Hello,

We sell outdoor gear under our own brand, and our customers ask for a folding camera drone that goes in a daypack: a four-rotor aircraft for people who film walks and boat trips. Please design the aircraft and its battery pack; the hand remote is a separate order. We expect 50,000 a year, built under contract.

Open, with the propellers turning, it must fit over a 450 mm square landing mat and stand no higher than 100 mm. Folded, it goes in a pouch of 370 x 170 x 85 mm. Folding takes no tools and leaves no loose parts, and the arms must stay open at full throttle. Ready to fly it may weigh 700 g. The rating label will read 11.4 V, 78 W mean in flight, 0.46 hours.

The 4K picture must stay steady and level while the aircraft pitches, rolls and yaws. The user aims the camera from 20° above the horizon to straight down. It must not touch a flat mat, whichever way it points. Film goes on a microSD card (15 x 11 x 1 mm) that the user can reach. Control and live picture should hold to 500 m over open ground, and the aircraft should be visible at dusk.

The pack comes off without tools and charges by itself from a USB-C lead. Use is outdoors in dry weather, 5 to 40 °C.

We aim at 80 euros ex works, with one pack and without the remote. The maker is an ordinary consumer-electronics contractor: board assembly, die casting, machining, plastics and rubber moulding, presswork, painting and final assembly in house, with the usual suppliers of springs, powder-metal parts, extrusions, motors, cells and radio modules.

Regards,
Product management

The designer's answer:

**What 78 W and 450 mm leave for the rotors**

I plan for 600 g, so each rotor hovers at 0.6 × 9.81 / 4 = 1.5 N. Ideal hover power is T^1.5 / √(2ρA). With 187 mm propellers that is 6.9 W each. At an assumed 45% from battery to air, four take 61 W, and about 5 W of electronics brings it to 66 W. With 127 mm propellers the same sum gives 95 W, so small rotors are out. At 210 mm, with the same gaps between discs, the swept length is 449 mm and uses up the mat.

The rotors stand at x = ±102, y = ±108 mm. The discs clear each other by 17 mm sideways and 29 mm lengthwise. Diagonal propellers share a hand, so speeding up one pair yaws the aircraft.

The motors are bought 2204 outrunners, 1000 rpm/V, driving directly. I estimate 3.2 N and 0.045 N m at full throttle, twice the hover thrust. That torque needs 0.045 / 0.00955 = 4.7 A, against a 12 A controller.

**Two pins for four arms**

Rigid arms would be 204 + 27 = 231 mm wide over the motor pods even without propellers, and the pouch allows 170. So the arms fold. A hinge at each corner needs four bolts, four springs and two more lugs beside the battery. I put both arms of a side on one pin at x = ±27, y = -28, the rear arm above the front one. The front arm swings 125° back and the rear arm 28°, and they lie side by side along the flank. The cost target favours this: two bolts and two springs do the work. The price is a rear arm 155 mm long, against 110 mm in front.

**Keeping an arm open**

A moulded snap needs a release on every arm and leaves play. Instead each arm carries a pressed-in steel cam, and one spring a side clamps follower, front arm, shim, rear arm and a second follower together. The spring has 1.2 mm wire, 6.8 mm mean diameter and 1.75 working coils: 33 N/mm × 1.6 mm = 53 N. With 34° flanks at 3.4 mm radius and 6° of friction, an arm holds 53 × tan 40° × 3.4 = 0.15 N m, and friction at the shim adds to that. The motor's reaction is 0.045 N m, or 0.11 in a burst of acceleration. The valleys lie 10° beyond both ends of the fold, so the cam keeps pressing the arm against its stop.

At full thrust the rear arm loads the hinge with 3.2 × 0.155 = 0.50 N m. The front arm's 0.35 N m comes at 108° to that, so together they make 0.51. If one section of the 3 mm bolt took all of it, the stress would be 510 / 2.65 = 190 MPa; a class 12.9 bolt yields near 1,080. A bridge over the tower holds the bolts' upper ends. The cam bore has 0.04 mm of play over 11.55 mm, which is 0.5 mm at the rear rotor.

Cams and followers are pressed from powder and sintered: their teeth and flats come from the die, where milling would cost minutes apiece.

**Arms and frame**

Carbon tubes are stiff, but need a bonded fitting at each end. A PA6-GF30 moulding gives hinge hub, wire channel and motor pod in one shot. The channel opens downward and is closed by screwed covers. The front arm is shallowest where its undercover shows, and thrust gives about 9 MPa there. Crashes will govern, and need drop tests.

The frame is also PA6-GF30, with 1.5 mm walls. Its rooms open toward the belly and its notches toward the top, so two mould halves and two side slides form it. Walls have 0.7° of draft; faces where steel shuts on steel lean 3°. The top and belly covers are PC-ABS, which radio passes through.

**A pack that is its own roof**

At 3.8 V a cell, 11.4 V means three in series. Pouches of 3.2 Ah give 36.5 Wh, and 78 W for 0.46 h takes 35.9. A bay that enclosed the pack would add a second roof and sides: 108 × (45 + 2 × 25) × 1.5 mm³ of plastic, about 17 g. So the pack forms the aircraft's back: four hooks slide under the deck and a sprung latch rises into the lid. Press the latch, slide the pack 9.5 mm back and lift. Shell and lid are flame-retardant PC-ABS, welded. The charger is on the pack's own board.

**Steadying the camera**

Electronic levelling alone is too costly in pixels: at 25° of roll the largest upright 16:9 frame keeps 36% of them. Three small direct-drive motors turn the camera ±27° in yaw, ±35° in roll, and from 45° up to 115° down. The main board keeps the aircraft's tilt to 25°. A stop at 22° up would suit a hover, but in fast flight it would leave the camera 3° below the horizon. Each motor gives 1.2 mN m. The pitch motor, 5 g at about 15 mm from the roll axis, would take 0.74 mN m of that just to hold level. A 4 g steel ring on the other side gives back 0.57. That leaves most of the torque for control.

The gimbal hangs on four silicone dampers, at an estimated 32 Hz. The rotors hover near 95 Hz, so about 1/(3² - 1) = one eighth of their shake passes. Two screw heads catch the gimbal before a damper can pull out.

**Heat, radio and wires**

The video module turns 2.5 W into heat. An extruded sink with 39 cm² hangs its fins through the belly, into a cage that is moulded with the belly cover. At an assumed 25 W/m²K in flight, it runs 26 K above the air. But the fins lie some 19 mm outside the rotor discs, so their cooling has to be measured in a hover, and the sink enlarged if it falls short. Air enters by slots in the chin and leaves through two perforated steel meshes near the tail.

The control and one video antenna stand in the front legs, away from the battery; a second video antenna lies in the belly. Each pod has a lamp.

Motor and lamp wires pass each hinge, slide through a rubber grommet and end in slack loops in the tower, which take up the fold. The battery leads are twisted so that their fields cancel near the compass. The leads to the camera and to the roll and pitch motors run through the hollow shafts, 3.2 mm inside, of the gimbal motors before them.

**Building and servicing it**

Arms are finished on the bench with motor, lamp and covers. Bolts are pressed into the frame; springs, followers, arms and bridge are threaded on and drawn down by nuts. The gimbal goes in while the nose is open above. The main board is held 25 mm low for soldering, then screwed up. Top and belly covers follow, then the pack, and blades last. A blade changes with two screws a rotor. An arm means opening the aircraft and unsoldering its wires.

**Check against the brief**

- Open size: met, 391 x 403 mm swept; 87 mm high when level, and about 91 at the front blade tips when parked nose up.
- Folded size: met, about 330 x 148 x 74 mm with the propellers turned along the arms.
- Folding without tools or loose parts: met. Passing a cam's crest takes some 0.25 N m, or 2.3 N at a front pod, and every folding part stays on its pin.
- Arms open at full throttle: met by calculation; cam torque and wear to be tested.
- Mass: not shown yet. I plan 600 g against the 700 g allowed; cells and rotor motors make 162 + 92 = 254 g of it, and all other parts and wires have to be added up before release.
- Rating: 11.4 V met; the energy covers 78 W for 0.46 h, to be flown. That empties the pack. Landing with a sixth left gives 23 minutes. The main board warns at 10 Wh, after 20 minutes: 500 m back at 5 m/s and 120 m down at 2 m/s take 160 s, or 3.5 Wh, and the sixth is 6 Wh. It lands by itself only when the charge left just covers the descent, which is 2.3 Wh from 120 m with 1 Wh for the gauge's error: on boat trips there is water below. Buyer to say: may the label's 0.46 h mean an empty pack?
- Steady picture: to be tested. Aim: met, as 45° up and 115° down leave 20° up and 90° down at the full 25° of tilt. From the lens the nose begins 68° up, and the picture reaches 40° above its middle if the lens's 120° is its diagonal, so the nose shows once the camera stands some 27° up on the aircraft. The main board therefore limits speed to 5 m/s while the camera looks above the horizon: with an assumed drag area of 0.02 m² that takes 0.3 N, or 3° of tilt. In wind the nose may still show.
- Camera clear of the mat: met, by about 4 mm at the worst mix of roll and yaw.
- microSD: met, as a 12 x 1.6 mm slot in the right flank takes the card, whose end stands 1.2 mm above the floor of a scoop. Removable pack with USB-C: met, by the latch and slide above and a 9.6 x 3.8 mm opening to the pack's own charger.
- 500 m range and visibility at dusk: to be tested.
- 5 to 40 °C: to be tested. Standing still with video on, the sink could run some 60 K above the air. On a 40 °C day that is 100 °C, and bare fins would burn a hand. So the cage keeps fingers off them with gaps of 4 mm, and a thermistor on the sink has the main board switch off the video module at 70 °C while the rotors stand. The cooling lost to the cage is to be tested.
- 80 euros: not costed. Shared hinges, moulded arms, sintered cams and stamped meshes serve it. The parts list and assembly have to be priced with the contractor before release.
- 50,000 a year: moulding, presswork and placed boards suit it. Soldering 20 motor and lamp wires per aircraft by hand has still to be timed.

Trade-offs I accept: the rear feet are short, so the aircraft parks 5° nose up and its tail clears flat ground by only 1 mm, before hinge play and tolerances. Those stay to be added up, and the rear feet lengthened if the tail can touch. Four controllers at their 12 A limit draw 48 A, the cells' full rating; steady full throttle needs about 19 A. A press of two seconds on the pack's button cuts the motors, but the button lies between turning propellers, and a stop through the flight program fails with it. So the radio has its own stop line to the motor bridges. Its chip pulls that line once three packets running carry the stop code and a right checksum; a reset or a lost link leaves the motors on. The remote's order has to say that only a deliberate act may send the code.

**Propellers in the picture**

Even in a hover the front propellers turn in the upper corners of the picture: they begin some 28° above the lens, and the picture reaches 40°. An 80° lens would clear the level picture, but not the one from 20° up. A lens, a crop or a place further ahead for the camera has to be worked out. The model that follows doesn't have it, and that holds up its release.

design.py (build123d, millimetres) builds the pieces and their assembly, and ends with product, the parts list, where each made piece names the folder of its shop programs. Its other words: bodies: what moves as one, the first standing still; joins: how the copies of a body hold; joints: a tree, each at 0 in the pose drawn; after: joints that move first; holds_by: the pair that keeps a setting, or hand, or load; lifts_off: kept on by its weight, or free to be pulled out; stops: copies that meet at the end of a range; followers: pushed along until they touch; springs: their two ends; cables: drawn only; order: each copy with the way it comes from, and how far; show: about six seconds of the product at work; yearly: how many are made in a year; spec: the ratings, loads, sizes and flows of such a product; aside: pushed off its place meanwhile; drives: what moves each axis; tools: tool points with their payload; balances: it walks, flies, swims or balances. Part 1 of 4:

FILE: design.py
"""Folding camera quadcopter with a three-axis gimbal. The nose points to -y, the aircraft's left side is +x."""
from functools import cache
from math import atan2, cos, degrees, hypot, radians, sin, tan

from build123d import *

# The hand remote is a controller in a housing of its own, and is left out.

# ---- Mouldings
WALL = 1.5
DRAFT, SHUT_OFF = 0.7, 3  # on walls, and on the sides of notches where steel shuts on steel
INSIDE_R, ROOT_R = WALL / 2, 0.4  # where two walls meet, and at the root of a boss
BODY_SCREW, ARM_SCREW, SMALL_SCREW = 2, 1.7, 1.4  # thread-forming screws
PILOT = 0.84  # cored hole for such a screw, as a share of its diameter

# ---- Axes
ROTOR_X, ROTOR_Y = 102, 108
HINGE_X, HINGE_Y = 27, -28  # one pin a side carries both arms
FRONT_HEADING = degrees(atan2(-ROTOR_Y - HINGE_Y, ROTOR_X - HINGE_X))
REAR_HEADING = 62
FRONT_FOLD, REAR_FOLD, LEG_FOLD = 125, 28, 92.4
YAW_Y, PITCH_Y, CAMERA_Z = -78, -89.6, 27.7
YAW_RANGE, ROLL_RANGE, PITCH_RANGE = (-27, 27), (-35, 35), (-45, 115)  # pitch: 20 up and 90 down, and the 25 degrees by which the aircraft may tilt

# ---- Body: levels
CHIN_Z, BELLY_Z, CHINE_Z, BELLY_SEAM, LUG_Z, DECK_Z, SKIRT_Z, SEAM_Z = 19.6, 21, 27, 32.5, 38, 40, 50.5, 65
# ---- Body: plans of the left half, nose to tail; a third number is a corner radius
FLANK_X, WAIST_X = 22.5, 15.5
NOSE_Y, CHIN_Y, BULKHEAD_Y, NOSE_DECK_Y = -109, -52, -6.7, -93
NOSE_CORNERS = [(17.3, NOSE_Y), (32, -95.5)]
CHEEK_END, WAIST_START = (32.6, -41.9), (FLANK_X, -45)
NOSE_PLAN = [*NOSE_CORNERS, CHEEK_END, WAIST_START]
NOSE_LEANS = [12, 12, 4, -SHUT_OFF, -SHUT_OFF]  # front, corner, cheek, its rear wall, back
TAIL_CORNERS = [(FLANK_X, 100.6), (10, 103.4)]
HULL_PLAN = [(20.5, CHIN_Y), (FLANK_X, CHIN_Y + 2), *TAIL_CORNERS]
WAIST = [WAIST_START, (WAIST_X, -38), (WAIST_X, -20), (FLANK_X, -15), (FLANK_X, BULKHEAD_Y)]
LUG_PLAN = [(18, -46.8), (36.3, -34.5, 9), (36.3, -18.5, 9), (18, -18.5)]
LUG_PLATE, LUG_RIB_YS, LUG_RIB_Z, GUSSET = 2.2, (-33, -23), 33.8, (20.4, 22.4, -44.6, -37)  # what stiffens a lug
COVER_PLAN = [*NOSE_CORNERS, CHEEK_END, (34, -25.3), (22.4, -13), (22.4, -6.5)]
SHOULDER_LEAN = 6
# The back, as (y, x of its ridge, z of its ridge, fall of the shoulder per mm)
BACK = [(-111, 17.2, 66.2, 0.24), (-95, 17.1, 70.6, 0.28), (-78, 16.9, 73.8, 0.38), (-60, 16.2, 75.1, 0.38), (-35, 14.7, 75.4, 0.32),
        (-7, 13.3, 75.5, 0.32), (20, 12.4, 75.6, 0.34), (50, 11.4, 75.2, 0.33), (78, 10.6, 74.1, 0.3), (106, 10, 72.2, 0.26)]
BACK_DISH, RIDGE_WIDTH = 0.6, 3.5  # the back lies lower between its ridges
TAB_WIDTH, TAB_END, TAB_Z = 14, 2, 73.2  # the cover's tab lies over the battery
SEAM_LINE, VENT_BEVEL = 0.25, 0.6  # a fine line across that tab and round each rear arm's root; the bevel round a vent
EYE_X, EYE_Z, EYE_Y, EYE_D = 24.9, 57.8, -102.2, 6
EYE_WINDOW, EYE_STOP = (19, 30, 52.8), (22, 26)  # from x, to x, sill; from x, to x
VENT_PLAN = [(54, 37.2), (54, 35.8), (62, BELLY_SEAM), (80, 29.8), (85, 29.8), (85, 37.2)]  # (y, z)
INTAKE_XS, INTAKE_WIDTH, INTAKE_Z = [4 * k - 18 for k in range(10)], 1.6, (24.5, 37)
CAGE_Z, CAGE_GAP, CAGE_XS = 12.7, 4.1, (-8.1, -2.7, 2.7, 8.1)  # the cage that keeps fingers off the heat sink: underside, width and places of its gaps
CAGE_YS = ((-20, -6.75), (-4.25, 4.25), (6.75, 20))  # from y, to y of the gaps, from the sink's middle; the outer ones run up the cage's ends
COVER_SCREWS = [(18.5, -58), (9.5, -40)]  # both ahead of the main board, where a driver reaches them
WIRE_SLOT_Z, WIRE_SLOT_WIDTH, LEAD_WAY, LEAD_WAY_Z = 41, 6.4, (6, -55.5, -46), 57  # ways for the wires
BELLY_SCREWS = [(18, -38), (19.2, 42), (14, 93)]
BELLY_SCREW_Z = BELLY_SEAM - WALL

# ---- Arm hinge
# Each arm turns on a long steel cam that is pressed into it. One spring in the lug presses follower, front arm, shim and rear arm up against
# a second follower, which is fast in the bridge. The bolt and its nut take the spring's force, so no cover holds a hinge together.
PIN_D, PIN_BORE, PRESS, BOLT_PRESS, LEAD_IN = 3, 3.04, 0.05, 0.03, 0.4
BOLT_Z, BOLT_SHOULDER, BOLT_THREAD, BOLT_HEAD = 28.75, 36, (2, 3.6), (5.5, 0.9)  # the pin is a shoulder bolt, pressed into the lug
WASHER, NUT = (5, 2.2, 0.3), (4, 1.6)  # ISO 7089 and ISO 4032, M2
HINGE_Z = 50.25  # the stack is symmetric about the shim
SHIM_D, SHIM_T = 11, 0.3
CAM_FACE = 11.7  # from the shim's middle
CAM_D, CAM_FLATS, CAM_T, CAM_RELIEF_D, BUSH_D, CAM_LENGTH = 8.6, 7.4, 2.6, 5.2, 6.1, CAM_FACE - SHIM_T / 2
FOLLOWER_D, FOLLOWER_T, TANG = 8.4, 2.4, (3, 7.5)  # the tang keys a follower: width, reach
# The flanks are helical, 34 degrees at their mean radius, and are greased with PTFE grease, as are bores and shim.
# With the spring's 53 N an arm breaks away at 0.2 N m, four times a motor's torque at full throttle, and passes the crest at 0.25 N m.
CAM_RISE, CAM_RAMP, CAM_TIP = 0.8, 20, 5  # a flank rises so far over so many degrees; degrees of a tooth's tip
CAM_OVER = 10  # the valleys lie so far beyond both ends of the fold: the arm is drawn in over its last 10 degrees and pressed to its stop, against 1 degree of play
CAM_LIFT = CAM_RISE * CAM_OVER / CAM_RAMP
CAM_STROKE = CAM_RISE - CAM_LIFT  # the follower gives way so far as the front arm folds, and both arms with it as the rear arm folds
SPRING_WIRE, SPRING_D, SPRING_FITTED, SPRING_FREE, SPRING_COILS = 1.2, 8, 5.6, 7.2, 1.75  # ends closed and ground: solid at 4.5
FOLLOWER_BACK = CAM_FACE + CAM_LIFT + FOLLOWER_T
SPRING_SEAT = FOLLOWER_BACK + SPRING_FITTED
HUB_D, REAR_HUB_D, SLEEVE_D, SLEEVE_LENGTH, DRAIN_D = 10.8, 9, 5.3, 4.4, 1.6
BRIDGE_Z, BRIDGE_EYE, BRIDGE_SCREWS, SPIGOT = (SEAM_Z + 0.1, 67.5), 1.1, [(8.4, HINGE_Y)], (4.6, 66.3)  # underside and top; wall round a follower; diameter and top
KNUCKLE_OPEN = (80, 259)  # a front knuckle is open between these angles, for the wires
CURB_RADII, CURB_ANGLE, CURB_TOP, FOLD_PAD = (5.7, 9.1), 48, 41.6, (12.5, 16.5)  # a front arm's stops: a curb on the lug, a pad on the tower
REAR_STOP_AT, REAR_STOP_REACH, REAR_STOP_WIDTH, REAR_STOP_Z = 166, 13.4, 6.4, 57.5

# ---- Arms, each about its motor's axis, +x outward
ARM_WALL, SPINE = 1.4, 1.5
FRONT_WIDTH, FRONT_BOTTOM, FRONT_TOP, FRONT_KNUCKLE_D = 9.8, HINGE_Z - CAM_FACE, HINGE_Z - SHIM_T / 2, 18
FRONT_RAMP = [(26.5, FRONT_TOP), (17.4, 54.3), (14.15, 62.5)]  # (radius, z); above it the face leans 3 degrees, for the mould's parting
FRONT_NOTCH = (-99, -30, 43.7)  # the chamfered undercover shows from x to x, up to z
REAR_WIDTH, REAR_BOTTOM, REAR_KNUCKLE_TOP, REAR_KNUCKLE_D = 11.2, HINGE_Z + SHIM_T / 2, HINGE_Z + CAM_FACE, 11.4
REAR_TOP = [(-170, 64.3, 0), (-140.5, 64.3, 0), (-135, 66.4, 0.23), (5, 62.5, 0.23)]  # (x, z, fall toward the nose per mm)
REAR_RAMP = [(24, 61.2), (16.8, 63.7), (13.9, 68.5)]
SCOOPS_X, SCOOP_YS, SCOOP_Z = (-143, -136), (-3.2, 0, 3.2), 63.8
REAR_NOSE, REAR_STEP = 6.7, 7.6  # the root's ends, from the pin
FRONT_COVER_SCREWS, REAR_COVER_SCREWS = (-88, -25), (-122, -35)
COVER_SEAT, COVER_CUP = 1.8, 3.1  # heights of a screw's seat and cup over the arm's underside
POD_D, POD_RIM_D, POD_BORE, POD_NECK_Z, POD_FLARE_Z, POD_TOP = 24, 27, 20.8, 67.3, 69, 70.2
FRONT_POD_Z = 49.5
POD_SCREWS = [(1, 8.3), (1, -8.3)]
POD_GATE = (-1.2, -9.9)  # a flat on the pod's lid takes the stub of the gate and drains the pod
LENS_WIDTH, LENS_Z, LENS_R, LENS_BACK = 13.6, (54, 60.2), 12.9, 5.5
LAMP_BOARD = (13, 7, 0.8)
HEEL_X = -10.4  # seam between front arm and pod cover
LEG_PIVOT, LEG_LUG_D, LEG_LUG_WIDTH, LEG_PIN = (7.5, 42.8), 6.8, 4.8, (2, 9.5)
LEG_INNER, LEG_OUTER, LEG_TOP, LEG_KNEE, LEG_WIDTH, LEG_FOOT = 13.5, 19.8, 51, 30, 13, 7.2
LEG_FLOOR, LEG_BED = LEG_OUTER - ARM_WALL, (3, 0.3)  # a bed holds the antenna clear of the channel's round corners: width, height
LEG_CHAMFER = [(LEG_INNER - 1, 47.4), (LEG_INNER + 2.6, LEG_TOP + 0.1), (LEG_INNER - 1, LEG_TOP + 0.1)]
BALL_D, BALL_DIP, BALL_SPRING = 2.5, 0.6, (0.45, 2.4, 4.3, 5.05, 4.5)  # wire, outside, fitted, free, coils
FOOT_Z, FOOT_TOP, FOOT_SOLE = 22, (2.6, 12, 4.5), (5.6, 11.6, 3.3)  # from x, to x, half width

# ---- Rotor motor 2204, from its mounting face
MOTOR_Z = 66.8
MOTOR_HOLES, MOTOR_BASE = [(6 * cos(radians(a)), 6 * sin(radians(a))) for a in (0, 120, 240)], (20.6, 2.8)
STATOR_D, STATOR_Z, STATOR_TEETH, MAGNETS = 22, (5, 9), 12, 14
BEARING_BORE, BEARING_D, BEARING_WIDTH = 3, 7, 3  # size 683
BELL_D, BELL_BORE, BELL_SKIRT, BELL_ROOF, BELL_TOP, BELL_PAD = 26.8, 25.2, 4.2, 10.6, 11.9, 14

# ---- Propeller, from the pad of the bell
PROP_R, PIVOT_X, HUB_LENGTH, HUB_WIDTH = 93.5, 6.4, 22.6, 9.6
HUB_UNDER, HUB_TOP, HUB_SEAT, HUB_SLEEVE_D, HUB_POST = 3.4, 6.2, 4.4, 4.6, (3, 2.4)
ROOT_D, ROOT_Z, ROOT_END = 8, (0.1, 3.3), 15.7
# Blade sections, as (radius, leading edge's y and z, trailing edge's y and z, thickness)
BLADE = [(8, 3.6, 2.2, -3.2, 1.1, 1.6), (16, 6.3, 2.8, -6.1, -0.3, 1.8), (24, 8.3, 3.3, -13, -3.9, 1.8), (32, 8.9, 3.3, -14.3, -4.3, 1.7),
         (40, 8.8, 3.2, -13.2, -3.4, 1.6), (48, 8.5, 3.1, -11.9, -2.7, 1.5), (56, 8.1, 3, -10.6, -2, 1.4), (64, 7.6, 2.8, -9.3, -1.4, 1.3),
         (72, 7.1, 2.7, -8, -0.8, 1.25), (80, 6.5, 2.5, -6.7, -0.3, 1.2), (88, 5.9, 2.4, -5.4, 0.2, 1.15), (96, 5.3, 2.3, -4.1, 0.7, 1.1)]
BLADE_EDGE, BLADE_CAMBER = 0.9, 0.05  # edges as thin as the mould fills
BLADE_FULLNESS = [(0, 0), (0.12, 0.65), (0.33, 1), (0.65, 0.75), (1, 0)]  # share of the chord, share of the thickness
BLADE_TIP = [(84, 7.5), (90.5, 4.6), (PROP_R, -1), (92.8, -6)]
BLADE_SCREW = (2.5, 7.5, 6.4, 1)  # thread, length, head, head height

# ---- Gimbal
GIMBAL_CAN_D, GIMBAL_CAN, GIMBAL_FLANGE_D, GIMBAL_FLANGE_T, GIMBAL_SHAFT_D, GIMBAL_BORE = 11.6, 5.6, 18.2, 1, 4, 3.2  # its motors
GIMBAL_STUB_D, GIMBAL_STUB_FLAT, GIMBAL_STUB, FLANGE_HOLE_R, ROTOR_HOLE_R = 5, 2, 3.6, 7.6, 4.1
BARREL_D, BARREL_BORE, BARREL_X = 21, 18.6, (12, 19.4)
STOP_BEYOND, YAW_PEG, ROLL_STOP = 1.5, (4, 11.5), (5, 3, 2.4)  # stops lie this far past the ranges; peg's size and reach; half width, depth and height
PITCH_STOP_X, TONGUE, UP_FIN = (-11, -7.2), (10.5, 2.4, 5.4), (9.3, 12.9, 3.35)  # a tongue on the yoke, a fin on the camera
DOWN_RIB = [(-9.4, 0), (-10.36, 0), (-10.4, 2.5), (-12.2, 3.4), (-12.15, 5), (-8.6, 5.2)]  # a rib on the camera, as (up, ahead); its slope lies flat on the tongue
CAP_HEIGHT, YOKE_HEIGHT, YOKE_ARM_T, BRIDGE_Y = 3.6, 12, 2.2, (-72.5, -70)
PITCH_FACE, ROLL_FACE, YAW_FACE, LINK_T = 12.2, BRIDGE_Y[1], 49.9, 2.5  # faces of the three rotors
RING_Y, POST_WIDTH = (ROLL_FACE + 0.7, ROLL_FACE + 7.2), 13.6
CAMERA_D, CAMERA_HALF, CAMERA_FACE_Y, CAMERA_FACE, CAMERA_LENS_D = 20.6, 11.3, -101.9, (16.8, 14.4), 8
CAMERA_SCREWS, CAMERA_SEAT, CAMERA_HUB = [(8, 5.4), (-8, -5.4)], 1.1, PITCH_FACE - 0.65  # (x, z) from the lens
BASE_Z = YAW_FACE + GIMBAL_CAN - WALL
DAMPERS, DAMPER_NECK, DAMPER_HEAD, DAMPER_WAIST = [(19, -88), (19, -68)], 3.2, 4.4, 2  # 30 Shore A: the gimbal hangs at 32 Hz, a third of the rotors' hover
DAMPER_TAIL = (1.6, 3)  # by which each head is pulled through its hole
CATCHES, CATCH_POST_D, CATCH_PLAY, CATCH_HEAD = [(19, YAW_Y)], 3.8, 1.2, (7.6, 0.9)  # posts through the nose deck, whose screw heads stop the gimbal before a damper pulls out
COUNTERWEIGHT = (18, 10.5, 3)  # a steel ring in the right barrel balances the pitch motor about the roll axis
GIMBAL_BOARD, GIMBAL_BOARD_Z, GIMBAL_BOARD_SCREWS = (31, 33, 1), 58.2, [(12, 10), (-12, -10)]

# ---- Battery pack
PACK_Z, PACK_FRONT, PACK_RELIEF, LID_T, PACK_TRAVEL = DECK_Z, -6.5, 0.4, 1.3, 9.5
LID_REBATE, GATE_NOTCH = 0.9, 4  # a notch in the rebate's lip takes the stub of the lid's gate, and leaves the weld whole
CELL, CELL_YS = (40, 90, 7.4), (41, 41, 48)  # the lower two lie ahead, under the socket, which centres the aircraft's mass
CELL_Y, CELLS_TOP = CELL_YS[2], PACK_Z + LID_T + 3 * CELL[2]
INSULATOR = (40, 92.4, 0.35)  # above it the cells have room to swell by 9%
THERMISTOR, THERMISTOR_XS, THERMISTOR_Y = (3, 5, 0.6), (-3, 3), 89.5  # on the top cell: one for the monitor, one for the charger
BUTTON_Y, BUTTON_D = 21.5, 10
CHARGE_LAMP_YS, CHARGE_LAMP_D = [39.5 + 7.8 * k for k in range(4)], 1.6
GUIDE_Z, CHARGE_LED_TOP = (71.2, 72.6), 68.8  # the light guide's bar
USB_Y, USB_Z, USB_OPENING = 29.8, 69.05, (9.6, 3.8)  # USB-C
PACK_BOARD, PACK_BOARD_Y, PACK_BOARD_Z, PACK_BOARD_TAIL = (39.4, 76, 1), 34, 66.4, 8  # the tail carries the socket for taps and thermistors
PACK_BOARD_X, USB_MOUTH = 0.7, 21.6  # the board goes in off centre and slides over until its USB socket stands in the wall
PACK_BOARD_SCREWS, WAFER_HEAD = [(14.5, -1), (-14.5, -1), (0, 32.5), (0, 68.5)], (3.6, 0.5)  # the board hangs from the roof, clear of the cells
HOOKS, HOOK_WIDTH, HOOK_STEM, HOOK_TOE, HOOK_T = [(12, 26), (12, 66)], 5, 4, 6, 2.2
HOOK_RAMP, HOOK_CHAMFER = (3.5, 1.4), 0.6  # a toe's ramp draws the pack down against the latch; chamfers on hooks and slots lead it in sideways
LATCH_Y, LATCH, LATCH_TRAVEL, LATCH_Z, LATCH_FOOT = 97.6, (8, 5.4), 2.4, 31, 28.8
LATCH_PAD, LATCH_RIB_YS = (12, 103.8, 108), (105, 106.2, 107.4)  # width, from y, to y
LATCH_SPRING, LATCH_SEAT = (0.3, 3, 15, 22, 14), 24.8  # the spring stands inside the bolt
PLUG, PLUG_Z, BLADES_X = (18, 5, 7), 58, [-6, -3, 0, 3, 6]  # battery connector
BLADE_POLES = ["plus", "plus", "data", "minus", "minus"]  # in the order of BLADES_X: the pack's plus is on the aircraft's right
PLUG_SCREW, PLUG_EAR = (12.2, -11.8), 1.4

# ---- Boards and modules
MAIN_BOARD, MAIN_BOARD_Y, MAIN_BOARD_Z = (38, 122, 1.2), 27, 33
MAIN_BOARD_SCREWS = [(16.2, -1), (16.2, 83)]
BOARD_NOTCH = (15.4, 9)  # round the belly's middle screws: from x, length
# Where wires meet the main board, on its left half
PHASE_XS, PHASE_YS = (2.9, 8, 13.1), (-17, 12.5)  # front motor, rear motor
LAMP_WIRE_XS, LAMP_WIRE_Y, SENSE_WIRE_AT = ((9, 11.8), (3.4, 6.2)), -25.8, (0, -25.8)
SUPPLY_AT = {"plus": (2.9, -30.5), "minus": (-2.9, -30.5)}  # the board's plus is on the aircraft's left: the twisted leads change sides
FRONT_SOCKET_AT, VIDEO_SOCKET_X, FLOW_SOCKET_X, REAR_SOCKET_Y, ANTENNA_SOCKET_Y = (10.8, -30.6), 9, 9.5, 38, 84
LAMP_HOLES = [(3.9, -0.3), (-3.9, -0.3)]
BAROMETER_AT, BAROMETER_FOAM = (13.5, 70), (7, 7, 4)  # open-cell foam keeps draught and light off the sensor
STRAP_X, STRAP_Y, TAP_SOCKET_Y, SOCKET_PINS_Y = 13, 68.3, 76.4, 0  # where the cells and the socket meet the pack board
GPS_Y, GPS_Z, GPS_BOARD, GPS_SCREWS = -60, 67.4, (26, 26, 1), [(11, 10.8), (-11, -10.8)]
GPS_PATCH, PATCH_ROOM, RELIEF_LEAN = (18, 4), 0.5, 72  # the ceramic's side and height; the cover's roof is relieved to stand so far clear of it
MODULE_Z = 26.1
VIDEO_AT, VIDEO_BOARD, VIDEO_SCREWS = (-4.8, -12), (28, 42, 1), [(11.5, 18.5), (-11.5, -14)]
CARD_Y, CARD_SLOT, CARD_SCOOP, CARD_SEAT = -9, (12, 1.6), (1.6, 0.5), -8.2  # microSD, 15 long, in a push-push socket: it stands 1.3 out of the scoop's floor
SINK, SINK_Y, FINS, FIN_PITCH, FIN = (26.4, 32, 1.2), -25, 9, 2.7, (0.9, 5.5)  # the fins hang through the belly, into its cage: 39 cm2 for 2.5 W
PROCESSOR_Y, THERMAL_PAD, THERMAL_GAP = -23, (14, 14, 2), 1.6
SINK_SENSOR_AT = (11, -23)  # a thermistor like those on the cells, beside the thermal pad
FLOW_Y, FLOW_BOARD, FLOW_SCREWS = 20, (22, 14, 1), [(8.5, 0), (-8.5, 0)]
MODULE_SCREWS = [(VIDEO_AT[0] + x, VIDEO_AT[1] + y) for x, y in VIDEO_SCREWS] + [(x, FLOW_Y + y) for x, y in FLOW_SCREWS]
MESH_T, MESH_X, MESH, MESH_HOLE, MESH_PITCH = 0.3, 20.55, (52, 87, 28.6, 38), 1.1, 1.7
ANTENNA_D, ANTENNA_LENGTH, LEG_ANTENNA_Z, BELLY_ANTENNA_Y = 3, 26, 3.6, 55  # 5 GHz: one upright in the left leg, one in the belly
RADIO_ANTENNA = (1, 4.5, 34)  # 2.4 GHz: a meandered half wave, upright in the right leg

# ---- Wires
MOTOR_WIRE, THIN_WIRE, BATTERY_WIRE, HARNESS, STRAP, SENSOR_WIRE = 1.2, 0.8, 3, 1.6, 0.5, 0.4  # diameters, or thickness if flat
MOTOR_LEAD, SENSOR_LEAD, PICTURE_LEAD = 0.9, 0.7, 1.2  # the gimbal's loose round bundles: 7 and 4 wires of 0.3, and 20 coaxial wires of 0.22
LOOP_Z, LOOP_YS, TWIST = 58.5, (-35.6, -12), 1.5  # top, front and rear of the slack loops in the tower; turns of the battery leads
BEND, GIMBAL_BEND = 3.5, 3  # radius of a bend, in diameters
PICTURE_LANE, PICTURE_AHEAD = 0.5, 0.7  # in the yaw shaft it keeps to the front wall, to clear the rim that it bends round
BOARD_LOOP = (8, 5.5)  # length and height of the loop in which the gimbal's leads turn round its board's front edge
WIRE_DROPS = (0, 1.3, 2.6, 3.7, 4.6, 5.5)  # in an arm they lie under one another: three phases, two lamp wires, an aerial lead
FRONT_LANE, REAR_LANE, REAR_EXIT_Z, HUB_WRAP = (2.55, 47.9), (2.95, 58.8), 56.8, 6.4  # (y, z) of the top wire; radius round the front hub
WIRE_Y, GROMMET_X, GROMMET_T, GROMMET_HEIGHT, GROMMET_SLIT = -27, 14.5, 1, 16, 2  # they slide through a grommet in the waist, and their loops take up what a folding arm gives
DIP_Z, DIP_YS, REAR_WRAP = (MAIN_BOARD_Z + LUG_Z - LUG_PLATE) / 2, (-15, -10, -5, 3), (5.5, 48)  # the rear motors' wires dip under the bulkhead; radius and angle at which they pass their hub
SIDE_SOCKET_Z, UPRIGHT_SOCKET_Z = 30.3, 27.5  # mouths of the main board's sockets

SUB, COMMON = Mode.SUBTRACT, Mode.INTERSECT
FROM_BELOW = (Align.CENTER, Align.CENTER, Align.MIN)
ALONG_Y = Plane.XZ  # sketches in (x, z); heights run toward the nose
ALONG_X = Plane.YZ  # sketches in (y, z); heights run to the left


# ======================================================================== drafted features
def both(half):
    """A whole outline, or all places, from the left half."""
    return [*half, *[(-p[0], *p[1:]) for p in reversed(half)]]


def all_round(leans):
    """Leans for both(half), from those of the front, the left sides in turn, and the back."""
    return [*leans[1:], *reversed(leans[:-1])]


def oblong(x0, x1, y0, y1, radius=0):
    return [(x, y, radius) for x, y in ((x0, y0), (x1, y0), (x1, y1), (x0, y1))]


def polar(radius, angle, centre=(0, 0)):
    return centre[0] + radius * cos(radians(angle)), centre[1] + radius * sin(radians(angle))


def inset(points, by):
    """The outline with each side moved inward by its own distance, or all by one."""
    count, corners = len(points), [Vector(*p[:2]) for p in points]
    by = by if isinstance(by, list) else [by] * count
    turn = 1 if sum(corners[k - 1].cross(corners[k]).Z for k in range(count)) > 0 else -1
    ways = [(corners[(k + 1) % count] - corners[k]).normalized() for k in range(count)]
    moved = []
    for k, point in enumerate(points):
        bend = turn * ways[k - 1].cross(ways[k]).Z
        corner = corners[k] + (ways[k] * by[k - 1] - ways[k - 1] * by[k]) / bend
        radius = point[2] if len(point) > 2 else 0
        moved.append((corner.X, corner.Y, radius and max(radius - by[k] * (1 if bend > 0 else -1), 0.1)))
    return moved


def leaned(points, height, lean):
    """The outline that its sides reach after leaning inward over a height."""
    return inset(points, [abs(height) * tan(radians(a)) for a in (lean if isinstance(lean, list) else [lean] * len(points))])


def outline(points, plane=Plane.XY):
    with BuildSketch(plane) as sketch:
        with BuildLine():
            FilletPolyline([p[:2] for p in points], radius=[p[2] if len(p) > 2 else 0 for p in points], close=True)
        make_face()
    return sketch.sketch


def pad(points, z0, z1, lean=DRAFT, mode=Mode.ADD, plane=Plane.XY):
    """An outline at z0, drawn to z1; its sides lean inward on the way."""
    far, way = leaned(points, z1 - z0, lean), plane.z_dir * (1 if z1 > z0 else -1)
    if lean == 0:
        return extrude(outline(points, plane.offset(z0)), abs(z1 - z0), way, mode=mode)
    if any(p[2] for p in far):
        return loft([outline(points, plane.offset(z0)), outline(far, plane.offset(z1))], ruled=True, mode=mode)
    a, b = [[plane.from_local_coords((p[0], p[1], z)) for p in ring] for ring, z in ((points, z0), (far, z1))]
    facets = [a, b, *[(a[k - 1], a[k], b[k], b[k - 1]) for k in range(len(a))]]
    block = Solid(Shell([Face(Wire.make_polygon(facet)) for facet in facets]))
    return add(block, mode=mode)


def sharp_edges(piece, hollow=True, turn=58):
    """The inside corners of a piece, or its outside ones, at which its surface turns by more than so many degrees."""
    meeting = {}
    for face in piece.faces():
        for edge in face.edges():
            meeting.setdefault(edge, []).append((face.normal_at(edge @ 0.5), edge % 0.5))
    return ShapeList(edge for edge, ((a, along), *others) in meeting.items() for b, _ in others if (a.cross(b).dot(along) < 0) == hollow and a.get_angle(b) > turn)


def lies_on(edge, feature):
    return feature.distance_to(edge @ 0.5) < 0.01


def round_room(room, mouth, radius=INSIDE_R, axis=Axis.Z):
    """Rounds every edge of a room but those of its mouth, which lies so far along the axis."""
    return fillet([edge for edge in room.edges() if abs(edge.center().dot(axis.direction) - mouth) > 0.01], radius)


def pocket(points, z0, z1, lean=DRAFT, radius=INSIDE_R, plane=Plane.XY):
    """A room that is open at z0, with round corners between its walls and its floor."""
    with BuildPart() as room:
        pad(points, z0, z1, lean, plane=plane)
        round_room(room, z0, radius, plane.location.z_axis)
    return add(room.part, mode=SUB)


def turned(profile, at=(0, 0), mode=Mode.ADD, plane=Plane.XY):
    """A profile of (radius, height), revolved about the plane's normal."""
    origin = plane.from_local_coords(at)
    return revolve(outline(profile, Plane(origin, plane.x_dir, -plane.y_dir)), Axis(origin, plane.z_dir), mode=mode)


def boss(at, d, z0, z1, lean=DRAFT, mode=Mode.ADD, plane=Plane.XY):
    """A round boss or hole, d across at z0, narrowing toward z1."""
    return turned([(0, z0), (d / 2, z0), (d / 2 - abs(z1 - z0) * tan(radians(lean)), z1), (0, z1)], at, mode, plane)


def pilot(at, screw, z0, z1, plane=Plane.XY):
    """The cored hole for a thread-forming screw."""
    return boss(at, PILOT * screw + 0.02, z0, z1, 0.5, SUB, plane)


def passage(at, screw, z0, z1, plane=Plane.XY):
    return boss(at, screw + 0.35, z0, z1, 0.5, SUB, plane)


def flatted(at, d, flats, z0, z1, heading=0, lean=0, mode=Mode.ADD):
    """A round with two flats, whose long way points along the heading."""
    faces = []
    for z, less in ((z0, 0), (z1, 2 * abs(z1 - z0) * tan(radians(lean)))):
        with BuildSketch(Plane((*at, z)).rotated((0, 0, heading))) as sketch:
            Circle((d - less) / 2)
            Rectangle(d + 1, flats - less, mode=COMMON)
        faces.append(sketch.sketch)
    return loft(faces, ruled=True, mode=mode) if lean else extrude(faces[0], z1 - z0, mode=mode)


def keyhole(at, grow, z0, z1, heading=0, lean=0, mode=Mode.ADD):
    """A follower's outline, larger by grow at z0, with its tang along the heading."""
    faces, (width, reach) = [], TANG
    for z, more in ((z0, grow), (z1, grow - abs(z1 - z0) * tan(radians(lean)))):
        with BuildSketch(Plane((*at, z)).rotated((0, 0, heading))) as sketch:
            Circle(FOLLOWER_D / 2 + more)
            with Locations(((reach - width / 2) / 2, 0)):
                SlotCenterToCenter(reach - width / 2, width + 2 * more)
        faces.append(sketch.sketch)
    return loft(faces, ruled=True, mode=mode) if lean else extrude(faces[0], z1 - z0, mode=mode)


def sector(at, radii, start, end, z0, z1, mode=Mode.ADD):
    section = Plane((*at, 0), polar(1, start), polar(1, start - 90))
    return revolve(outline(oblong(*radii, z0, z1), section), Axis((*at, 0), (0, 0, 1)), end - start, mode=mode)


def right_hand(piece):
    with BuildPart() as mirrored:
        mirror(piece, Plane.XZ)
    return mirrored.part


def sides(points):
    return points, [(-p[0], *p[1:]) for p in points]


# ======================================================================== body
@cache
def under_back(drop=0):
    """All that lies under the ridged back, lowered by drop."""
    with BuildPart() as solid:
        sections = []
        for y, x, z, fall in BACK:
            z, foot, edge = z - drop, x - RIDGE_WIDTH, 38
            with BuildSketch(ALONG_Y.offset(-y)) as section:
                with BuildLine():
                    Line((-foot, z - BACK_DISH), (foot, z - BACK_DISH))
                    for s in (1, -1):
                        TangentArc((s * foot, z - BACK_DISH), (s * x, z), tangent=(s, 0))
                        Polyline((s * x, z), (s * edge, z - fall * (edge - x)), (s * edge, BELLY_SEAM))
                    Line((-edge, BELLY_SEAM), (edge, BELLY_SEAM))
                make_face()
            sections.append(section.sketch)
        loft(sections, mode=Mode.ADD)
    return solid.part


def cartridge(at):
    """The lug's keyed and drained pocket for a follower and its spring, with the sleeve that holds the bolt."""
    seat = HINGE_Z - SPRING_SEAT
    keyhole(at, WALL, LUG_Z - 0.5, BOLT_Z, -90, DRAFT)
    keyhole(at, 0.1, LUG_Z, seat, -90, 0.5, SUB)
    keyhole(at, 0.45, LUG_Z, LUG_Z - LEAD_IN, -90, 45, SUB)
    boss(at, SLEEVE_D, seat - 0.2, seat + SLEEVE_LENGTH, 0.5)
    boss(at, PIN_D - BOLT_PRESS, BOLT_Z, LUG_Z, 0, SUB)
    boss(at, PIN_D + 0.7, BOLT_Z, BOLT_Z + LEAD_IN, 45, SUB)
    boss(drain_of(at), DRAIN_D, BOLT_Z, seat, 0, SUB)


def drain_of(pin):
    return pin[0], pin[1] - TANG[1] + TANG[0] / 2


@cache
def hook_slots():
    """The deck's slots for the pack's hooks; their long sides open upward."""
    with BuildPart() as slots:
        for x, y in both(HOOKS):
            slot = oblong(x - HOOK_WIDTH / 2 - 0.2, x + HOOK_WIDTH / 2 + 0.2, y - 0.05, y + HOOK_STEM + PACK_TRAVEL + 0.05)
            pad(slot, DECK_Z - WALL, DECK_Z, 0)
            pad(slot, DECK_Z - HOOK_CHAMFER, DECK_Z, [0, -45, 0, -45])
    return slots.part


def vent_bevel(side):
    with BuildPart() as bevel:
        pad(inset(VENT_PLAN, -VENT_BEVEL - 0.25), side * (FLANK_X + 0.5), side * (FLANK_X - 1.1), 30, plane=ALONG_X)
    return bevel.part


def rear_stop_notch(side):
    """The gap in the waist whose ends stop the tab of a rear arm, level with the tab's top."""
    ends = [(REAR_STOP_AT, -90), (REAR_STOP_AT + REAR_FOLD, 90)]
    corners = [polar(reach, a, polar(REAR_STOP_WIDTH / 2 + 0.1, a + turn, (HINGE_X, HINGE_Y))) for (a, turn), reaches in zip(ends, ((9, 15.5), (15.5, 9))) for reach in reaches]
    return [(side * x, y) for x, y in corners]


def fold_pad(side):
    """The pad on the tower against which a folded front arm lies."""
    heading, face = FRONT_HEADING + FRONT_FOLD, FRONT_WIDTH / 2 - 0.13
    corners = [polar(along, heading, polar(across, heading + 90, (HINGE_X, HINGE_Y))) for along, across, _ in oblong(*FOLD_PAD, face, face + 4.5)]
    return [(side * x, y) for x, y in corners]


def tower_room(wall=WALL):
    return inset(both([*HULL_PLAN[:2], *WAIST]), wall)


@cache
def ahead_of_waist():
    """All that lies ahead of the nose's rear wall, under the seam."""
    (x0, y0), (x1, y1) = WAIST_START, CHEEK_END
    with BuildPart() as room:
        pad(both([(60, -150), (60, y0 + (y1 - y0) * (60 - x0) / (x1 - x0)), WAIST_START]), SEAM_Z, BELLY_SEAM, all_round([0, 0, -SHUT_OFF, -SHUT_OFF]))
    return room.part


def eye_window(side, top=SEAM_Z):
    """A corner window of the nose, which narrows downward and ahead."""
    x0, x1, sill = EYE_WINDOW
    flare = (top - sill) * tan(radians(2.1))
    pad([(side * x, z) for x, z in ((x0 + 0.2, sill), (x1 - 0.6, sill), (x1 - 0.6 + flare, top), (x0 + 0.2 - flare, top))], -NOSE_DECK_Y, 3 - NOSE_Y, 0.55, plane=ALONG_Y)


@cache
def frame_notches():
    """Every notch that is open to the top cover."""
    with BuildPart() as notches:
        for s in (1, -1):
            eye_window(s, SEAM_Z + 1)
            sill = REAR_STOP_Z - 0.5 - CAM_STROKE
            pad(leaned(rear_stop_notch(s), REAR_KNUCKLE_TOP - sill, SHUT_OFF), sill, SEAM_Z + 1, -SHUT_OFF)
            pad(oblong(s * 13, s * 16.5, HINGE_Y - WIRE_SLOT_WIDTH / 2, HINGE_Y + WIRE_SLOT_WIDTH / 2), WIRE_SLOT_Z, SEAM_Z + 1, [-SHUT_OFF, -0.5, -SHUT_OFF, -SHUT_OFF])
        pad(oblong(-PLUG[0] / 2 - 0.1, PLUG[0] / 2 + 0.1, BULKHEAD_Y - PLUG[1] - 4, BULKHEAD_Y + 0.5), PLUG_Z, SEAM_Z + 1, -SHUT_OFF)  # seat of the battery plug
        pad(oblong(-LEAD_WAY[0], *LEAD_WAY), LEAD_WAY_Z, SEAM_Z + 1, -SHUT_OFF)  # for the gimbal's and the GPS module's leads
        with BuildPart():  # the room behind the leaning front
            pad(inset(both(NOSE_PLAN), WALL), SEAM_Z, SKIRT_Z, all_round(NOSE_LEANS))
            pad(oblong(-40, 40, NOSE_Y - 5, NOSE_DECK_Y), SKIRT_Z, SEAM_Z, [0, 0, -SHUT_OFF, 0], COMMON)
        for s in (1, -1):  # the deck keeps a stop behind each eye
            pad(oblong(s * EYE_STOP[0], s * EYE_STOP[1], NOSE_DECK_Y + 0.2, NOSE_DECK_Y + 2), SEAM_Z + 1, SKIRT_Z, -SHUT_OFF, SUB)
    return notches.part


def make_frame():
    hull = both(HULL_PLAN)
    with BuildPart() as frame:
        # Hull with the battery deck, the two hinge lugs, the waisted tower and the nose
        pad(hull, BELLY_SEAM, LUG_Z, -DRAFT)
        top = leaned(hull, LUG_Z - BELLY_SEAM, -DRAFT)
        flank = top[2][0]
        pad(both([(flank, BULKHEAD_Y - 1), top[2], top[3]]), LUG_Z, DECK_Z)
        for lug in sides(LUG_PLAN):
            pad(lug, BELLY_SEAM, LUG_Z, -DRAFT)
        with BuildPart():
            pad(oblong(-flank, flank, WAIST_START[1], BULKHEAD_Y), LUG_Z, SEAM_Z, [-1, DRAFT, DRAFT, DRAFT])
            (_, y0), (x, y1), (_, y2), (_, y3), _ = WAIST
            for bay in sides([(2 * flank - x, 2 * y0 - y1), (x, y1), (x, y2), (2 * flank - x, 2 * y3 - y2)]):
                pocket(leaned(bay, SEAM_Z - LUG_Z, -DRAFT), SEAM_Z, LUG_Z)
        fillet(sharp_edges(frame.part).filter_by_position(Axis.Z, DECK_Z - 0.01, DECK_Z + 0.01), INSIDE_R)  # the bulkhead's foot
        with BuildPart():
            pad(hull, BELLY_SEAM, SEAM_Z - 1, -DRAFT)
            add(ahead_of_waist(), mode=COMMON)
        with BuildPart():
            pad(both(NOSE_PLAN), SEAM_Z, SKIRT_Z, all_round(NOSE_LEANS))
            skirt = inset(leaned(both(NOSE_PLAN), SEAM_Z - SKIRT_Z, all_round(NOSE_LEANS)), 1.3)
            with BuildPart(mode=SUB) as room:
                pad(skirt, SKIRT_Z, SEAM_Z - WALL, all_round([DRAFT, DRAFT, DRAFT, SHUT_OFF, SHUT_OFF]))
                pad(hull, BELLY_SEAM, SEAM_Z - 1, -DRAFT, SUB)
                round_room(room, SKIRT_Z)
        for s in (1, -1):
            pad(fold_pad(s), LUG_Z, FRONT_TOP - 0.1 - CAM_STROKE, 0.6)
            pad(oblong(s * GUSSET[0], s * GUSSET[1], *GUSSET[2:]), LUG_Z - 0.5, LUG_Z + 6, [0, DRAFT, 47, DRAFT])
        # Rooms, all open to the belly
        pocket(inset(hull, WALL), BELLY_SEAM, LUG_Z - LUG_PLATE)
        pocket(inset(both([(FLANK_X, BULKHEAD_Y - WALL), *TAIL_CORNERS]), WALL), BELLY_SEAM, DECK_Z - WALL)
        pocket(tower_room(), BELLY_SEAM, SEAM_Z - WALL)
        for s, lug in zip((1, -1), sides(LUG_PLAN)):
            with BuildPart(mode=SUB) as room:  # the hull's wall runs on through the lug
                pad(inset(lug, 1.3), BELLY_SEAM, LUG_Z - LUG_PLATE)
                pad(oblong(s * (FLANK_X + 0.3), s * 40, -50, -15), BELLY_SEAM, LUG_Z, DRAFT, COMMON)
                round_room(room, BELLY_SEAM)
            for y in LUG_RIB_YS:
                pad(oblong(s * (WAIST_X - 1), s * (FLANK_X - 0.5), y - 0.7, y + 0.7), LUG_Z - 1, LUG_RIB_Z)
            x, y = BELLY_SCREWS[0]
            pad(oblong(s * x, s * (FLANK_X - 0.5), y - 1.3, y + 1.3), LUG_Z - 1, BELLY_SEAM)  # web from the screw boss to the wall
        add(frame_notches(), mode=SUB)
        # Hinges
        for s in (1, -1):
            pin = (s * HINGE_X, HINGE_Y)
            end = FRONT_HEADING + KNUCKLE_OPEN[1] - 0.35
            sector(pin, CURB_RADII, *((end - CURB_ANGLE, end) if s > 0 else (180 - end, 180 - end + CURB_ANGLE)), LUG_Z - 0.5, CURB_TOP)
            cartridge(pin)
        for at in both(BRIDGE_SCREWS):
            boss(at, SPIGOT[0], SEAM_Z - 1, SPIGOT[1], 0)
            boss(at, SPIGOT[0], SEAM_Z - 1, SEAM_Z - 5.2)
            pilot(at, BODY_SCREW, SPIGOT[1], SEAM_Z - 4.2)
        # Vents and intake slots
        for s in (1, -1):
            pad(vent_above_seam(), s * (FLANK_X + 1), s * (FLANK_X - WALL - 0.2), 0, SUB, ALONG_X)
            add(vent_bevel(s), mode=SUB)
        for x in INTAKE_XS:
            pad(oblong(x - INTAKE_WIDTH / 2, x + INTAKE_WIDTH / 2, CHIN_Y - 1, CHIN_Y + 2), BELLY_SEAM, INTAKE_Z[1], 1, SUB)
        # Slots for the pack's hooks, guide of the latch
        add(hook_slots(), mode=SUB)
        half, front, back = LATCH[0] / 2, LATCH_Y - LATCH[1] / 2, LATCH_Y + LATCH[1] / 2
        guide = pad(oblong(-half - 1.7, half + 1.7, front - 1.7, back + 2.2), DECK_Z - 1, LATCH_Z + 3)
        fillet([edge for edge in sharp_edges(frame.part).filter_by_position(Axis.Y, front - 2, back + 2) if lies_on(edge, guide)], ROOT_R)
        pad(oblong(-half - 1.65, half + 1.65, front - 1.65, back), DECK_Z - 1, LATCH_FOOT - 1.2)
        pad(oblong(-half - 0.25, half + 0.25, front - 0.25, back + 0.25), LATCH_FOOT - 1.2, DECK_Z, 0.5, SUB)
        pad(oblong(-half - 0.2, half + 0.2, back, 105), BELLY_SEAM, LATCH_Z + 3, 0, SUB)
        # Screw bosses
        for at in both(MAIN_BOARD_SCREWS):
            boss(at, 4.6, DECK_Z - 1, MAIN_BOARD_Z)
            pilot(at, BODY_SCREW, MAIN_BOARD_Z, DECK_Z - 1.2)
        for at in both(BELLY_SCREWS[:1]):  # a cap on the lug closes the front screw's hole
            boss(at, 5.2, LUG_Z, DECK_Z - 1)
        for at in both(BELLY_SCREWS):
            boss(at, 4.6, LUG_Z if at[1] < 0 else DECK_Z - 1, BELLY_SEAM)
            pilot(at, BODY_SCREW, BELLY_SEAM, DECK_Z - 2.2)
        for at in both([PLUG_SCREW]):
            boss(at, 3.8, SEAM_Z - 1, SEAM_Z - 5)
            pilot(at, ARM_SCREW, SEAM_Z - 5, SEAM_Z)
        # Holes in the nose deck
        for at in both(COVER_SCREWS):
            passage(at, BODY_SCREW, SEAM_Z - WALL, SEAM_Z)
        for at in both(DAMPERS):
            boss(at, DAMPER_NECK, SEAM_Z - WALL, SEAM_Z, 0, SUB)
            boss(at, DAMPER_NECK + 0.7, SEAM_Z - WALL, SEAM_Z - WALL + LEAD_IN, 45, SUB)
        for at in both(CATCHES):
            boss(at, CATCH_POST_D + 2 * CATCH_PLAY, SEAM_Z - WALL, SEAM_Z, 0, SUB)
        for s in (1, -1):
            pad(oblong(s * 29.2, s * 30.4, -88, -48), SEAM_Z, SEAM_Z + 0.9)  # lips that locate the top cover
    return frame.part


def vent_above_seam():
    (y0, z0), (y1, z1), (y2, _), *_, (y3, z3) = VENT_PLAN
    return [(y0, z0), (y1, z1), (y2, BELLY_SEAM), (y3, BELLY_SEAM), (y3 - 0.1, z3)]

def make_top_cover():
    plan = both(COVER_PLAN)
    leans = all_round([1, 2, SHOULDER_LEAN, SHOULDER_LEAN, 2, SHOULDER_LEAN, DRAFT])
    tab = oblong(-TAB_WIDTH / 2, TAB_WIDTH / 2, -12, TAB_END, 3)
    with BuildPart() as cover:
        pad(plan, SEAM_Z, 78, leans)
        pad(tab, TAB_Z, 78)
        add(under_back(), mode=COMMON)
        with BuildPart(mode=SUB) as room:
            pad(leaned(inset(plan, WALL), WALL, [-lean for lean in leans]), SEAM_Z - WALL, 78, leans)
            add(under_back(WALL), mode=COMMON)
            fillet([edge for edge in sharp_edges(room.part, hollow=False) if edge.center().Z > SEAM_Z], INSIDE_R)
        half, ceiling = GPS_PATCH[0] / 2 + PATCH_ROOM, GPS_Z + GPS_BOARD[2] + GPS_PATCH[1] + PATCH_ROOM
        pad(oblong(-half, half, GPS_Y - half, GPS_Y + half), ceiling, ceiling - 2 * PATCH_ROOM, -RELIEF_LEAN, SUB)  # relief over the GPS patch
        with BuildPart():
            for at in both(COVER_SCREWS):
                boss(at, 4.4, SEAM_Z, 76, -DRAFT)
            for x, y in GPS_SCREWS:
                boss((x, GPS_Y + y), 3.6, GPS_Z + GPS_BOARD[2], 76, -DRAFT)
            pad(oblong(-TAB_WIDTH / 2, TAB_WIDTH / 2, -7.5, -6.45), TAB_Z, SEAM_Z)  # root of the tab
            add(under_back(WALL / 2), mode=COMMON)
        (x0, y0), (x1, y1) = COVER_PLAN[2:4]
        for s in (1, -1):
            pad([(s * x, y) for x, y in ((x0, y0 + 0.4), (x1, y1), (x1 - WALL, y1), (x0 - WALL, y0 + 0.4))], SEAM_Z, REAR_KNUCKLE_TOP + 0.2)
            boss((s * HINGE_X, HINGE_Y), FOLLOWER_D + 2 * BRIDGE_EYE + 0.5, REAR_KNUCKLE_TOP, BRIDGE_Z[1] + 0.3, 0.5, SUB)  # room for the hinge bridge
        _, x, z, _ = BACK[5]
        pad(oblong(RIDGE_WIDTH - x, x - RIDGE_WIDTH, COVER_PLAN[-1][1] - SEAM_LINE, COVER_PLAN[-1][1]), z - BACK_DISH - SEAM_LINE, z, -20, SUB)
        for at in both(COVER_SCREWS):
            pilot(at, BODY_SCREW, SEAM_Z, SEAM_Z + 6)
        for x, y in GPS_SCREWS:
            pilot((x, GPS_Y + y), ARM_SCREW, GPS_Z + GPS_BOARD[2], GPS_Z + 5)
    return cover.part


@cache
def belly_body(wall=0, lean=SHUT_OFF):
    """The belly's outer body, or with a wall the room in it. The mould's halves shut on each other in the openings of its rim."""
    hull = inset(both(HULL_PLAN), wall)
    chine_z = CHINE_Z + 0.4 * wall
    chine = leaned(hull, BELLY_SEAM - chine_z, lean)
    with BuildPart() as body:
        pad(hull, BELLY_SEAM, chine_z, lean)
        pad(both([(chine[2][0], CHIN_Y + 20), chine[2], chine[3]]), chine_z, BELLY_Z + wall, all_round([0, 43, 39, 39]))
        pad(both([chine[0], chine[1], (chine[1][0], 5 - 2 * wall)]), chine_z, CHIN_Z + wall, all_round([13.5, 17.5, 10.5, 58]))  # the deeper chin
        for lug in sides(LUG_PLAN):
            pad(inset(lug, wall and 1.3), BELLY_SEAM, CHINE_Z - 0.1 + wall, 1)
    return body.part


def belly_openings():
    """Intake slots, vents and the notch for the latch: all open to the seam."""
    with BuildPart() as openings:
        for x in INTAKE_XS:
            pad(oblong(x - INTAKE_WIDTH / 2, x + INTAKE_WIDTH / 2, CHIN_Y - 1, CHIN_Y + 3), BELLY_SEAM, INTAKE_Z[0], 1)
        for s in (1, -1):
            pad([*VENT_PLAN[2:5], (VENT_PLAN[5][0], BELLY_SEAM)], s * (FLANK_X + 1), s * (FLANK_X - WALL - 0.1), 0, plane=ALONG_X)
            add(vent_bevel(s))
        pad(oblong(-4.25, 4.25, 101, 105), BELLY_SEAM, LATCH_Z - LATCH_TRAVEL - 0.05, 0.5)
    return openings.part


def card_slot(reach=FLANK_X + 1):
    """The microSD card goes in through the right wall."""
    with BuildPart() as slot:
        low = MODULE_Z + VIDEO_BOARD[2]
        mouth, (flare, depth) = oblong(CARD_Y - CARD_SLOT[0] / 2, CARD_Y + CARD_SLOT[0] / 2, low, low + CARD_SLOT[1], 0.4), CARD_SCOOP
        pad(mouth, -reach, 2.6 - FLANK_X, 0, plane=ALONG_X)
        pad(inset(mouth, -flare), depth - FLANK_X, -reach, -35, plane=ALONG_X)  # a scoop for the fingertip
    return slot.part


def belly_bosses(places, d, top):
    """Bosses that stand on the belly's floor."""
    with BuildPart() as bosses:
        for at in places:
            boss(at, d, top, CHIN_Z, -DRAFT)
        add(belly_body(WALL / 2), mode=COMMON)
    return bosses.part


def make_belly_cover():
    floor = BELLY_Z + WALL
    with BuildPart() as belly:
        add(belly_body())
        add(belly_body(WALL, 1), mode=SUB)
        corners = sharp_edges(belly.part, turn=30)  # round the floors, the chines and the tail, and under the lugs
        fillet([edge for edge in corners if edge in corners.filter_by(Plane.XY) or edge.center().Y > BELLY_SCREWS[1][1]], INSIDE_R)
        for bosses in (*[belly_bosses(both([at]), 6.4, BELLY_SEAM) for at in BELLY_SCREWS], belly_bosses(MODULE_SCREWS, 3.7, MODULE_Z)):
            add(bosses)
            fillet([edge for edge in sharp_edges(belly.part, turn=30) if lies_on(edge, bosses)], ROOT_R)
        add(belly_bosses([(0, LATCH_Y)], 3.8, LATCH_SEAT))
        for at in both(BELLY_SCREWS):
            boss(at, 4.2, BELLY_SCREW_Z, CHIN_Z - 0.1, -DRAFT, SUB)
            passage(at, BODY_SCREW, BELLY_SCREW_Z, BELLY_SEAM)
        for at in MODULE_SCREWS:
            pilot(at, ARM_SCREW, MODULE_Z, BELLY_Z + 1)
        add(belly_openings(), mode=SUB)
        add(card_slot(), mode=SUB)
        boss((0, FLOW_Y), 6.4, BELLY_Z, floor, 0, SUB)  # window of the flow sensor
        across, along = (FINS - 1) * FIN_PITCH / 2 + FIN[0] / 2 + 0.3, SINK[1] / 2 + 0.3
        pad(inset(oblong(-across, across, SINK_Y - along, SINK_Y + along), -WALL), CHIN_Z, CAGE_Z)  # cage round the fins
        pad(oblong(-across, across, SINK_Y - along, SINK_Y + along), CHIN_Z + WALL, CAGE_Z + WALL, 1, SUB)  # window for the heat sink, and the room in its cage
        for x in CAGE_XS:
            for y0, y1 in CAGE_YS:
                pad(oblong(x - CAGE_GAP / 2, x + CAGE_GAP / 2, SINK_Y + y0, SINK_Y + y1), CAGE_Z, CHIN_Z - 0.6, DRAFT, SUB)
        for pin in both([(HINGE_X, HINGE_Y)]):  # room for the bolt's head, and a drain
            for at, d in ((pin, BOLT_HEAD[0] + 0.8), (drain_of(pin), DRAIN_D + 0.8)):
                boss(at, d, CHINE_Z - INSIDE_R, BOLT_Z, 0, SUB)
        boss((0, LATCH_Y), 2, LATCH_SEAT, LATCH_SEAT + 2.5)  # peg for the latch spring
    return belly.part


def make_left_eye():
    """Fills a corner window of the nose: a sunken panel from which a round-eyed block looks ahead."""
    x0, x1, sill = EYE_WINDOW
    with BuildPart() as eye:
        eye_window(1)
        pad(both(NOSE_PLAN), SEAM_Z, SKIRT_Z, all_round(NOSE_LEANS), COMMON)
        pad(oblong(x0 + 1.3, x1 + 2, sill + 1.1, SEAM_Z - 1.2, 1.8), -NOSE_Y, -EYE_Y - 1, 3, SUB, ALONG_Y)
        pad(oblong(x0 + 2.2, x1 - 1.4, EYE_Z - 3.8, EYE_Z + 3.9, 1.2), -EYE_Y, -NOSE_DECK_Y, [-4, -2, -14, -5], plane=ALONG_Y)
        boss((EYE_X, EYE_Z), EYE_D, -EYE_Y, -EYE_Y - 0.9, 15, SUB, ALONG_Y)
        pad(oblong(x0 + 1.6, x1 - 2.4, EYE_Z - 3.2, EYE_Z + 5, 1), -NOSE_DECK_Y, -EYE_Y - 2.3, [3, 3, 12, 3], SUB, ALONG_Y)
    return eye.part


def make_right_eye():
    with BuildPart() as eye:
        mirror(make_left_eye(), Plane.YZ)
    return eye.part


def mesh_holes():
    y0, y1, z0, z1 = MESH
    rows, columns = int((z1 - z0 - 2) / MESH_PITCH) + 1, int((y1 - y0 - 3) / MESH_PITCH) + 1
    return [((i - (columns - 1) / 2) * MESH_PITCH, (k - (rows - 1) / 2) * MESH_PITCH) for i in range(columns) for k in range(rows)]


def make_vent_mesh():
    with BuildPart() as mesh:
        with BuildSketch():
            RectangleRounded(MESH[1] - MESH[0], MESH[3] - MESH[2], 0.6)
            with Locations(*mesh_holes()):
                Circle(MESH_HOLE / 2, mode=SUB)
        extrude(amount=MESH_T)
    return mesh.part


# ======================================================================== hinge
def teeth(angle, way, mode):
    """Two opposite teeth on the face z = 0, or valleys in it. Each level line of a flank is a radius, so flank bears on flank."""
    for middle in (angle, angle + 180):
        levels = [(0, CAM_TIP / 2 + CAM_RAMP), (way * CAM_RISE, CAM_TIP / 2)]
        loft([outline([polar(r, middle + s * half) for r, s in ((1, -1), (6, -1), (6, 1), (1, 1))], Plane.XY.offset(z)) for z, half in levels], ruled=True, mode=mode)


def cam(spread):
    """A flatted head with two pairs of valleys in its face z = 0, one for each end of the fold, on a bush as long as the arm is high."""
    with BuildPart() as piece:
        flatted((0, 0), CAM_D, CAM_FLATS, 0, -CAM_T)
        for angle in (-spread / 2, spread / 2):
            teeth(angle, -1, SUB)
        boss((0, 0), CAM_RELIEF_D, 0, -CAM_RISE, 20, SUB)
        boss((0, 0), BUSH_D, -CAM_T, -CAM_LENGTH, 0)
        boss((0, 0), PIN_BORE, 0, -CAM_LENGTH, 0, SUB)
    return piece.part


def make_front_cam():
    return cam(180 - FRONT_FOLD - 2 * CAM_OVER)


def make_rear_cam():
    return cam(REAR_FOLD + 2 * CAM_OVER)


def cam_seat(pin, face, way, heading):
    """An arm's pocket and bore for its cam, which is pressed in from the face; way: 1 upward."""
    floor = face + way * CAM_T
    flatted(pin, CAM_D + 0.1, CAM_FLATS - PRESS, face, floor, heading, 0, SUB)
    flatted(pin, CAM_D + 0.6, CAM_FLATS + 0.5, face, face + way * 0.3, heading, 45, SUB)
    boss(pin, BUSH_D - PRESS, floor, face + way * CAM_LENGTH, 0, SUB)
    boss(pin, BUSH_D + 0.7, floor, floor + way * LEAD_IN, 45, SUB)


def make_cam_follower():
    """The tang points along +x, the teeth stand across it."""
    with BuildPart() as follower:
        teeth(90, 1, Mode.ADD)
        boss((0, 0), CAM_RELIEF_D, 0, CAM_RISE, -10, SUB)
        boss((0, 0), FOLLOWER_D, 0, CAM_RISE, 0, COMMON)
        keyhole((0, 0), 0, 0, -FOLLOWER_T)
        boss((0, 0), PIN_BORE, 0, -FOLLOWER_T, 0, SUB)
    return follower.part


def make_hinge_bridge():
    """Holds the two upper followers, and through them the tops of the bolts; it sits on two spigots of the frame."""
    (under, top), back = BRIDGE_Z, HINGE_Z + FOLLOWER_BACK
    with BuildPart() as bridge:
        with BuildSketch(Plane((0, HINGE_Y, under))):
            SlotCenterToCenter(2 * HINGE_X, FOLLOWER_D + 2 * BRIDGE_EYE + 0.1)
        extrude(amount=top - under)
        for pin, inward in zip(both([(HINGE_X, HINGE_Y)]), (180, 0)):
            keyhole(pin, BRIDGE_EYE, under, back - FOLLOWER_T, inward, 0.5)
            keyhole(pin, -PRESS / 2, back - FOLLOWER_T, back, inward, 0, SUB)
            keyhole(pin, 0.25, back - FOLLOWER_T, back - FOLLOWER_T + 0.3, inward, 45, SUB)
            boss(pin, 7.2, back, top, 0, SUB)  # room for the nut and its socket
        for at in both(BRIDGE_SCREWS):
            boss(at, SPIGOT[0] + 0.1, under, SPIGOT[1], 0, SUB)
            boss(at, SPIGOT[0] + 0.8, under, under + LEAD_IN, 45, SUB)
            passage(at, BODY_SCREW, SPIGOT[1], top)
    return bridge.part


def tube(outer, inner, length):
    with BuildPart() as piece:
        with BuildSketch():
            Circle(outer / 2)
            Circle(inner / 2, mode=SUB)
        extrude(amount=length)
    return piece.part


def make_hinge_spring():
    return tube(SPRING_D, SPRING_D - 2 * SPRING_WIRE, SPRING_FITTED)


def make_hinge_shim():
    return tube(SHIM_D, PIN_BORE + 0.1, SHIM_T)


def grommet_outline():
    foot, slit, half = WIRE_SLOT_WIDTH / 2, WIRE_Y - HINGE_Y, GROMMET_HEIGHT / 2
    head, a, b = foot + GROMMET_HEIGHT * tan(radians(SHUT_OFF)), slit - GROMMET_SLIT / 2, slit + GROMMET_SLIT / 2
    return [(-foot, -half), (foot, -half), (head, half), (b, half), (b, 1.1 - half), (a, 1.1 - half), (a, half), (-head, half)]


def make_cable_grommet():
    with BuildPart() as grommet:
        pad(grommet_outline(), 0, GROMMET_T, 0)
    return grommet.part


def make_detent_spring():
    wire, outer, fitted, *_ = BALL_SPRING
    return tube(outer, outer - 2 * wire, fitted)


def make_latch_spring():
    wire, outer, fitted, *_ = LATCH_SPRING
    return tube(outer, outer - 2 * wire, fitted)


# ======================================================================== arms
def hinge_seen_from(motor_y, heading):
    """The pin's place in a left arm's own coordinates."""
    dx, dy = HINGE_X - ROTOR_X, HINGE_Y - motor_y
    return polar(hypot(dx, dy), degrees(atan2(dy, dx)) - heading)


FRONT_PIN, REAR_PIN = hinge_seen_from(-ROTOR_Y, FRONT_HEADING), hinge_seen_from(ROTOR_Y, REAR_HEADING)
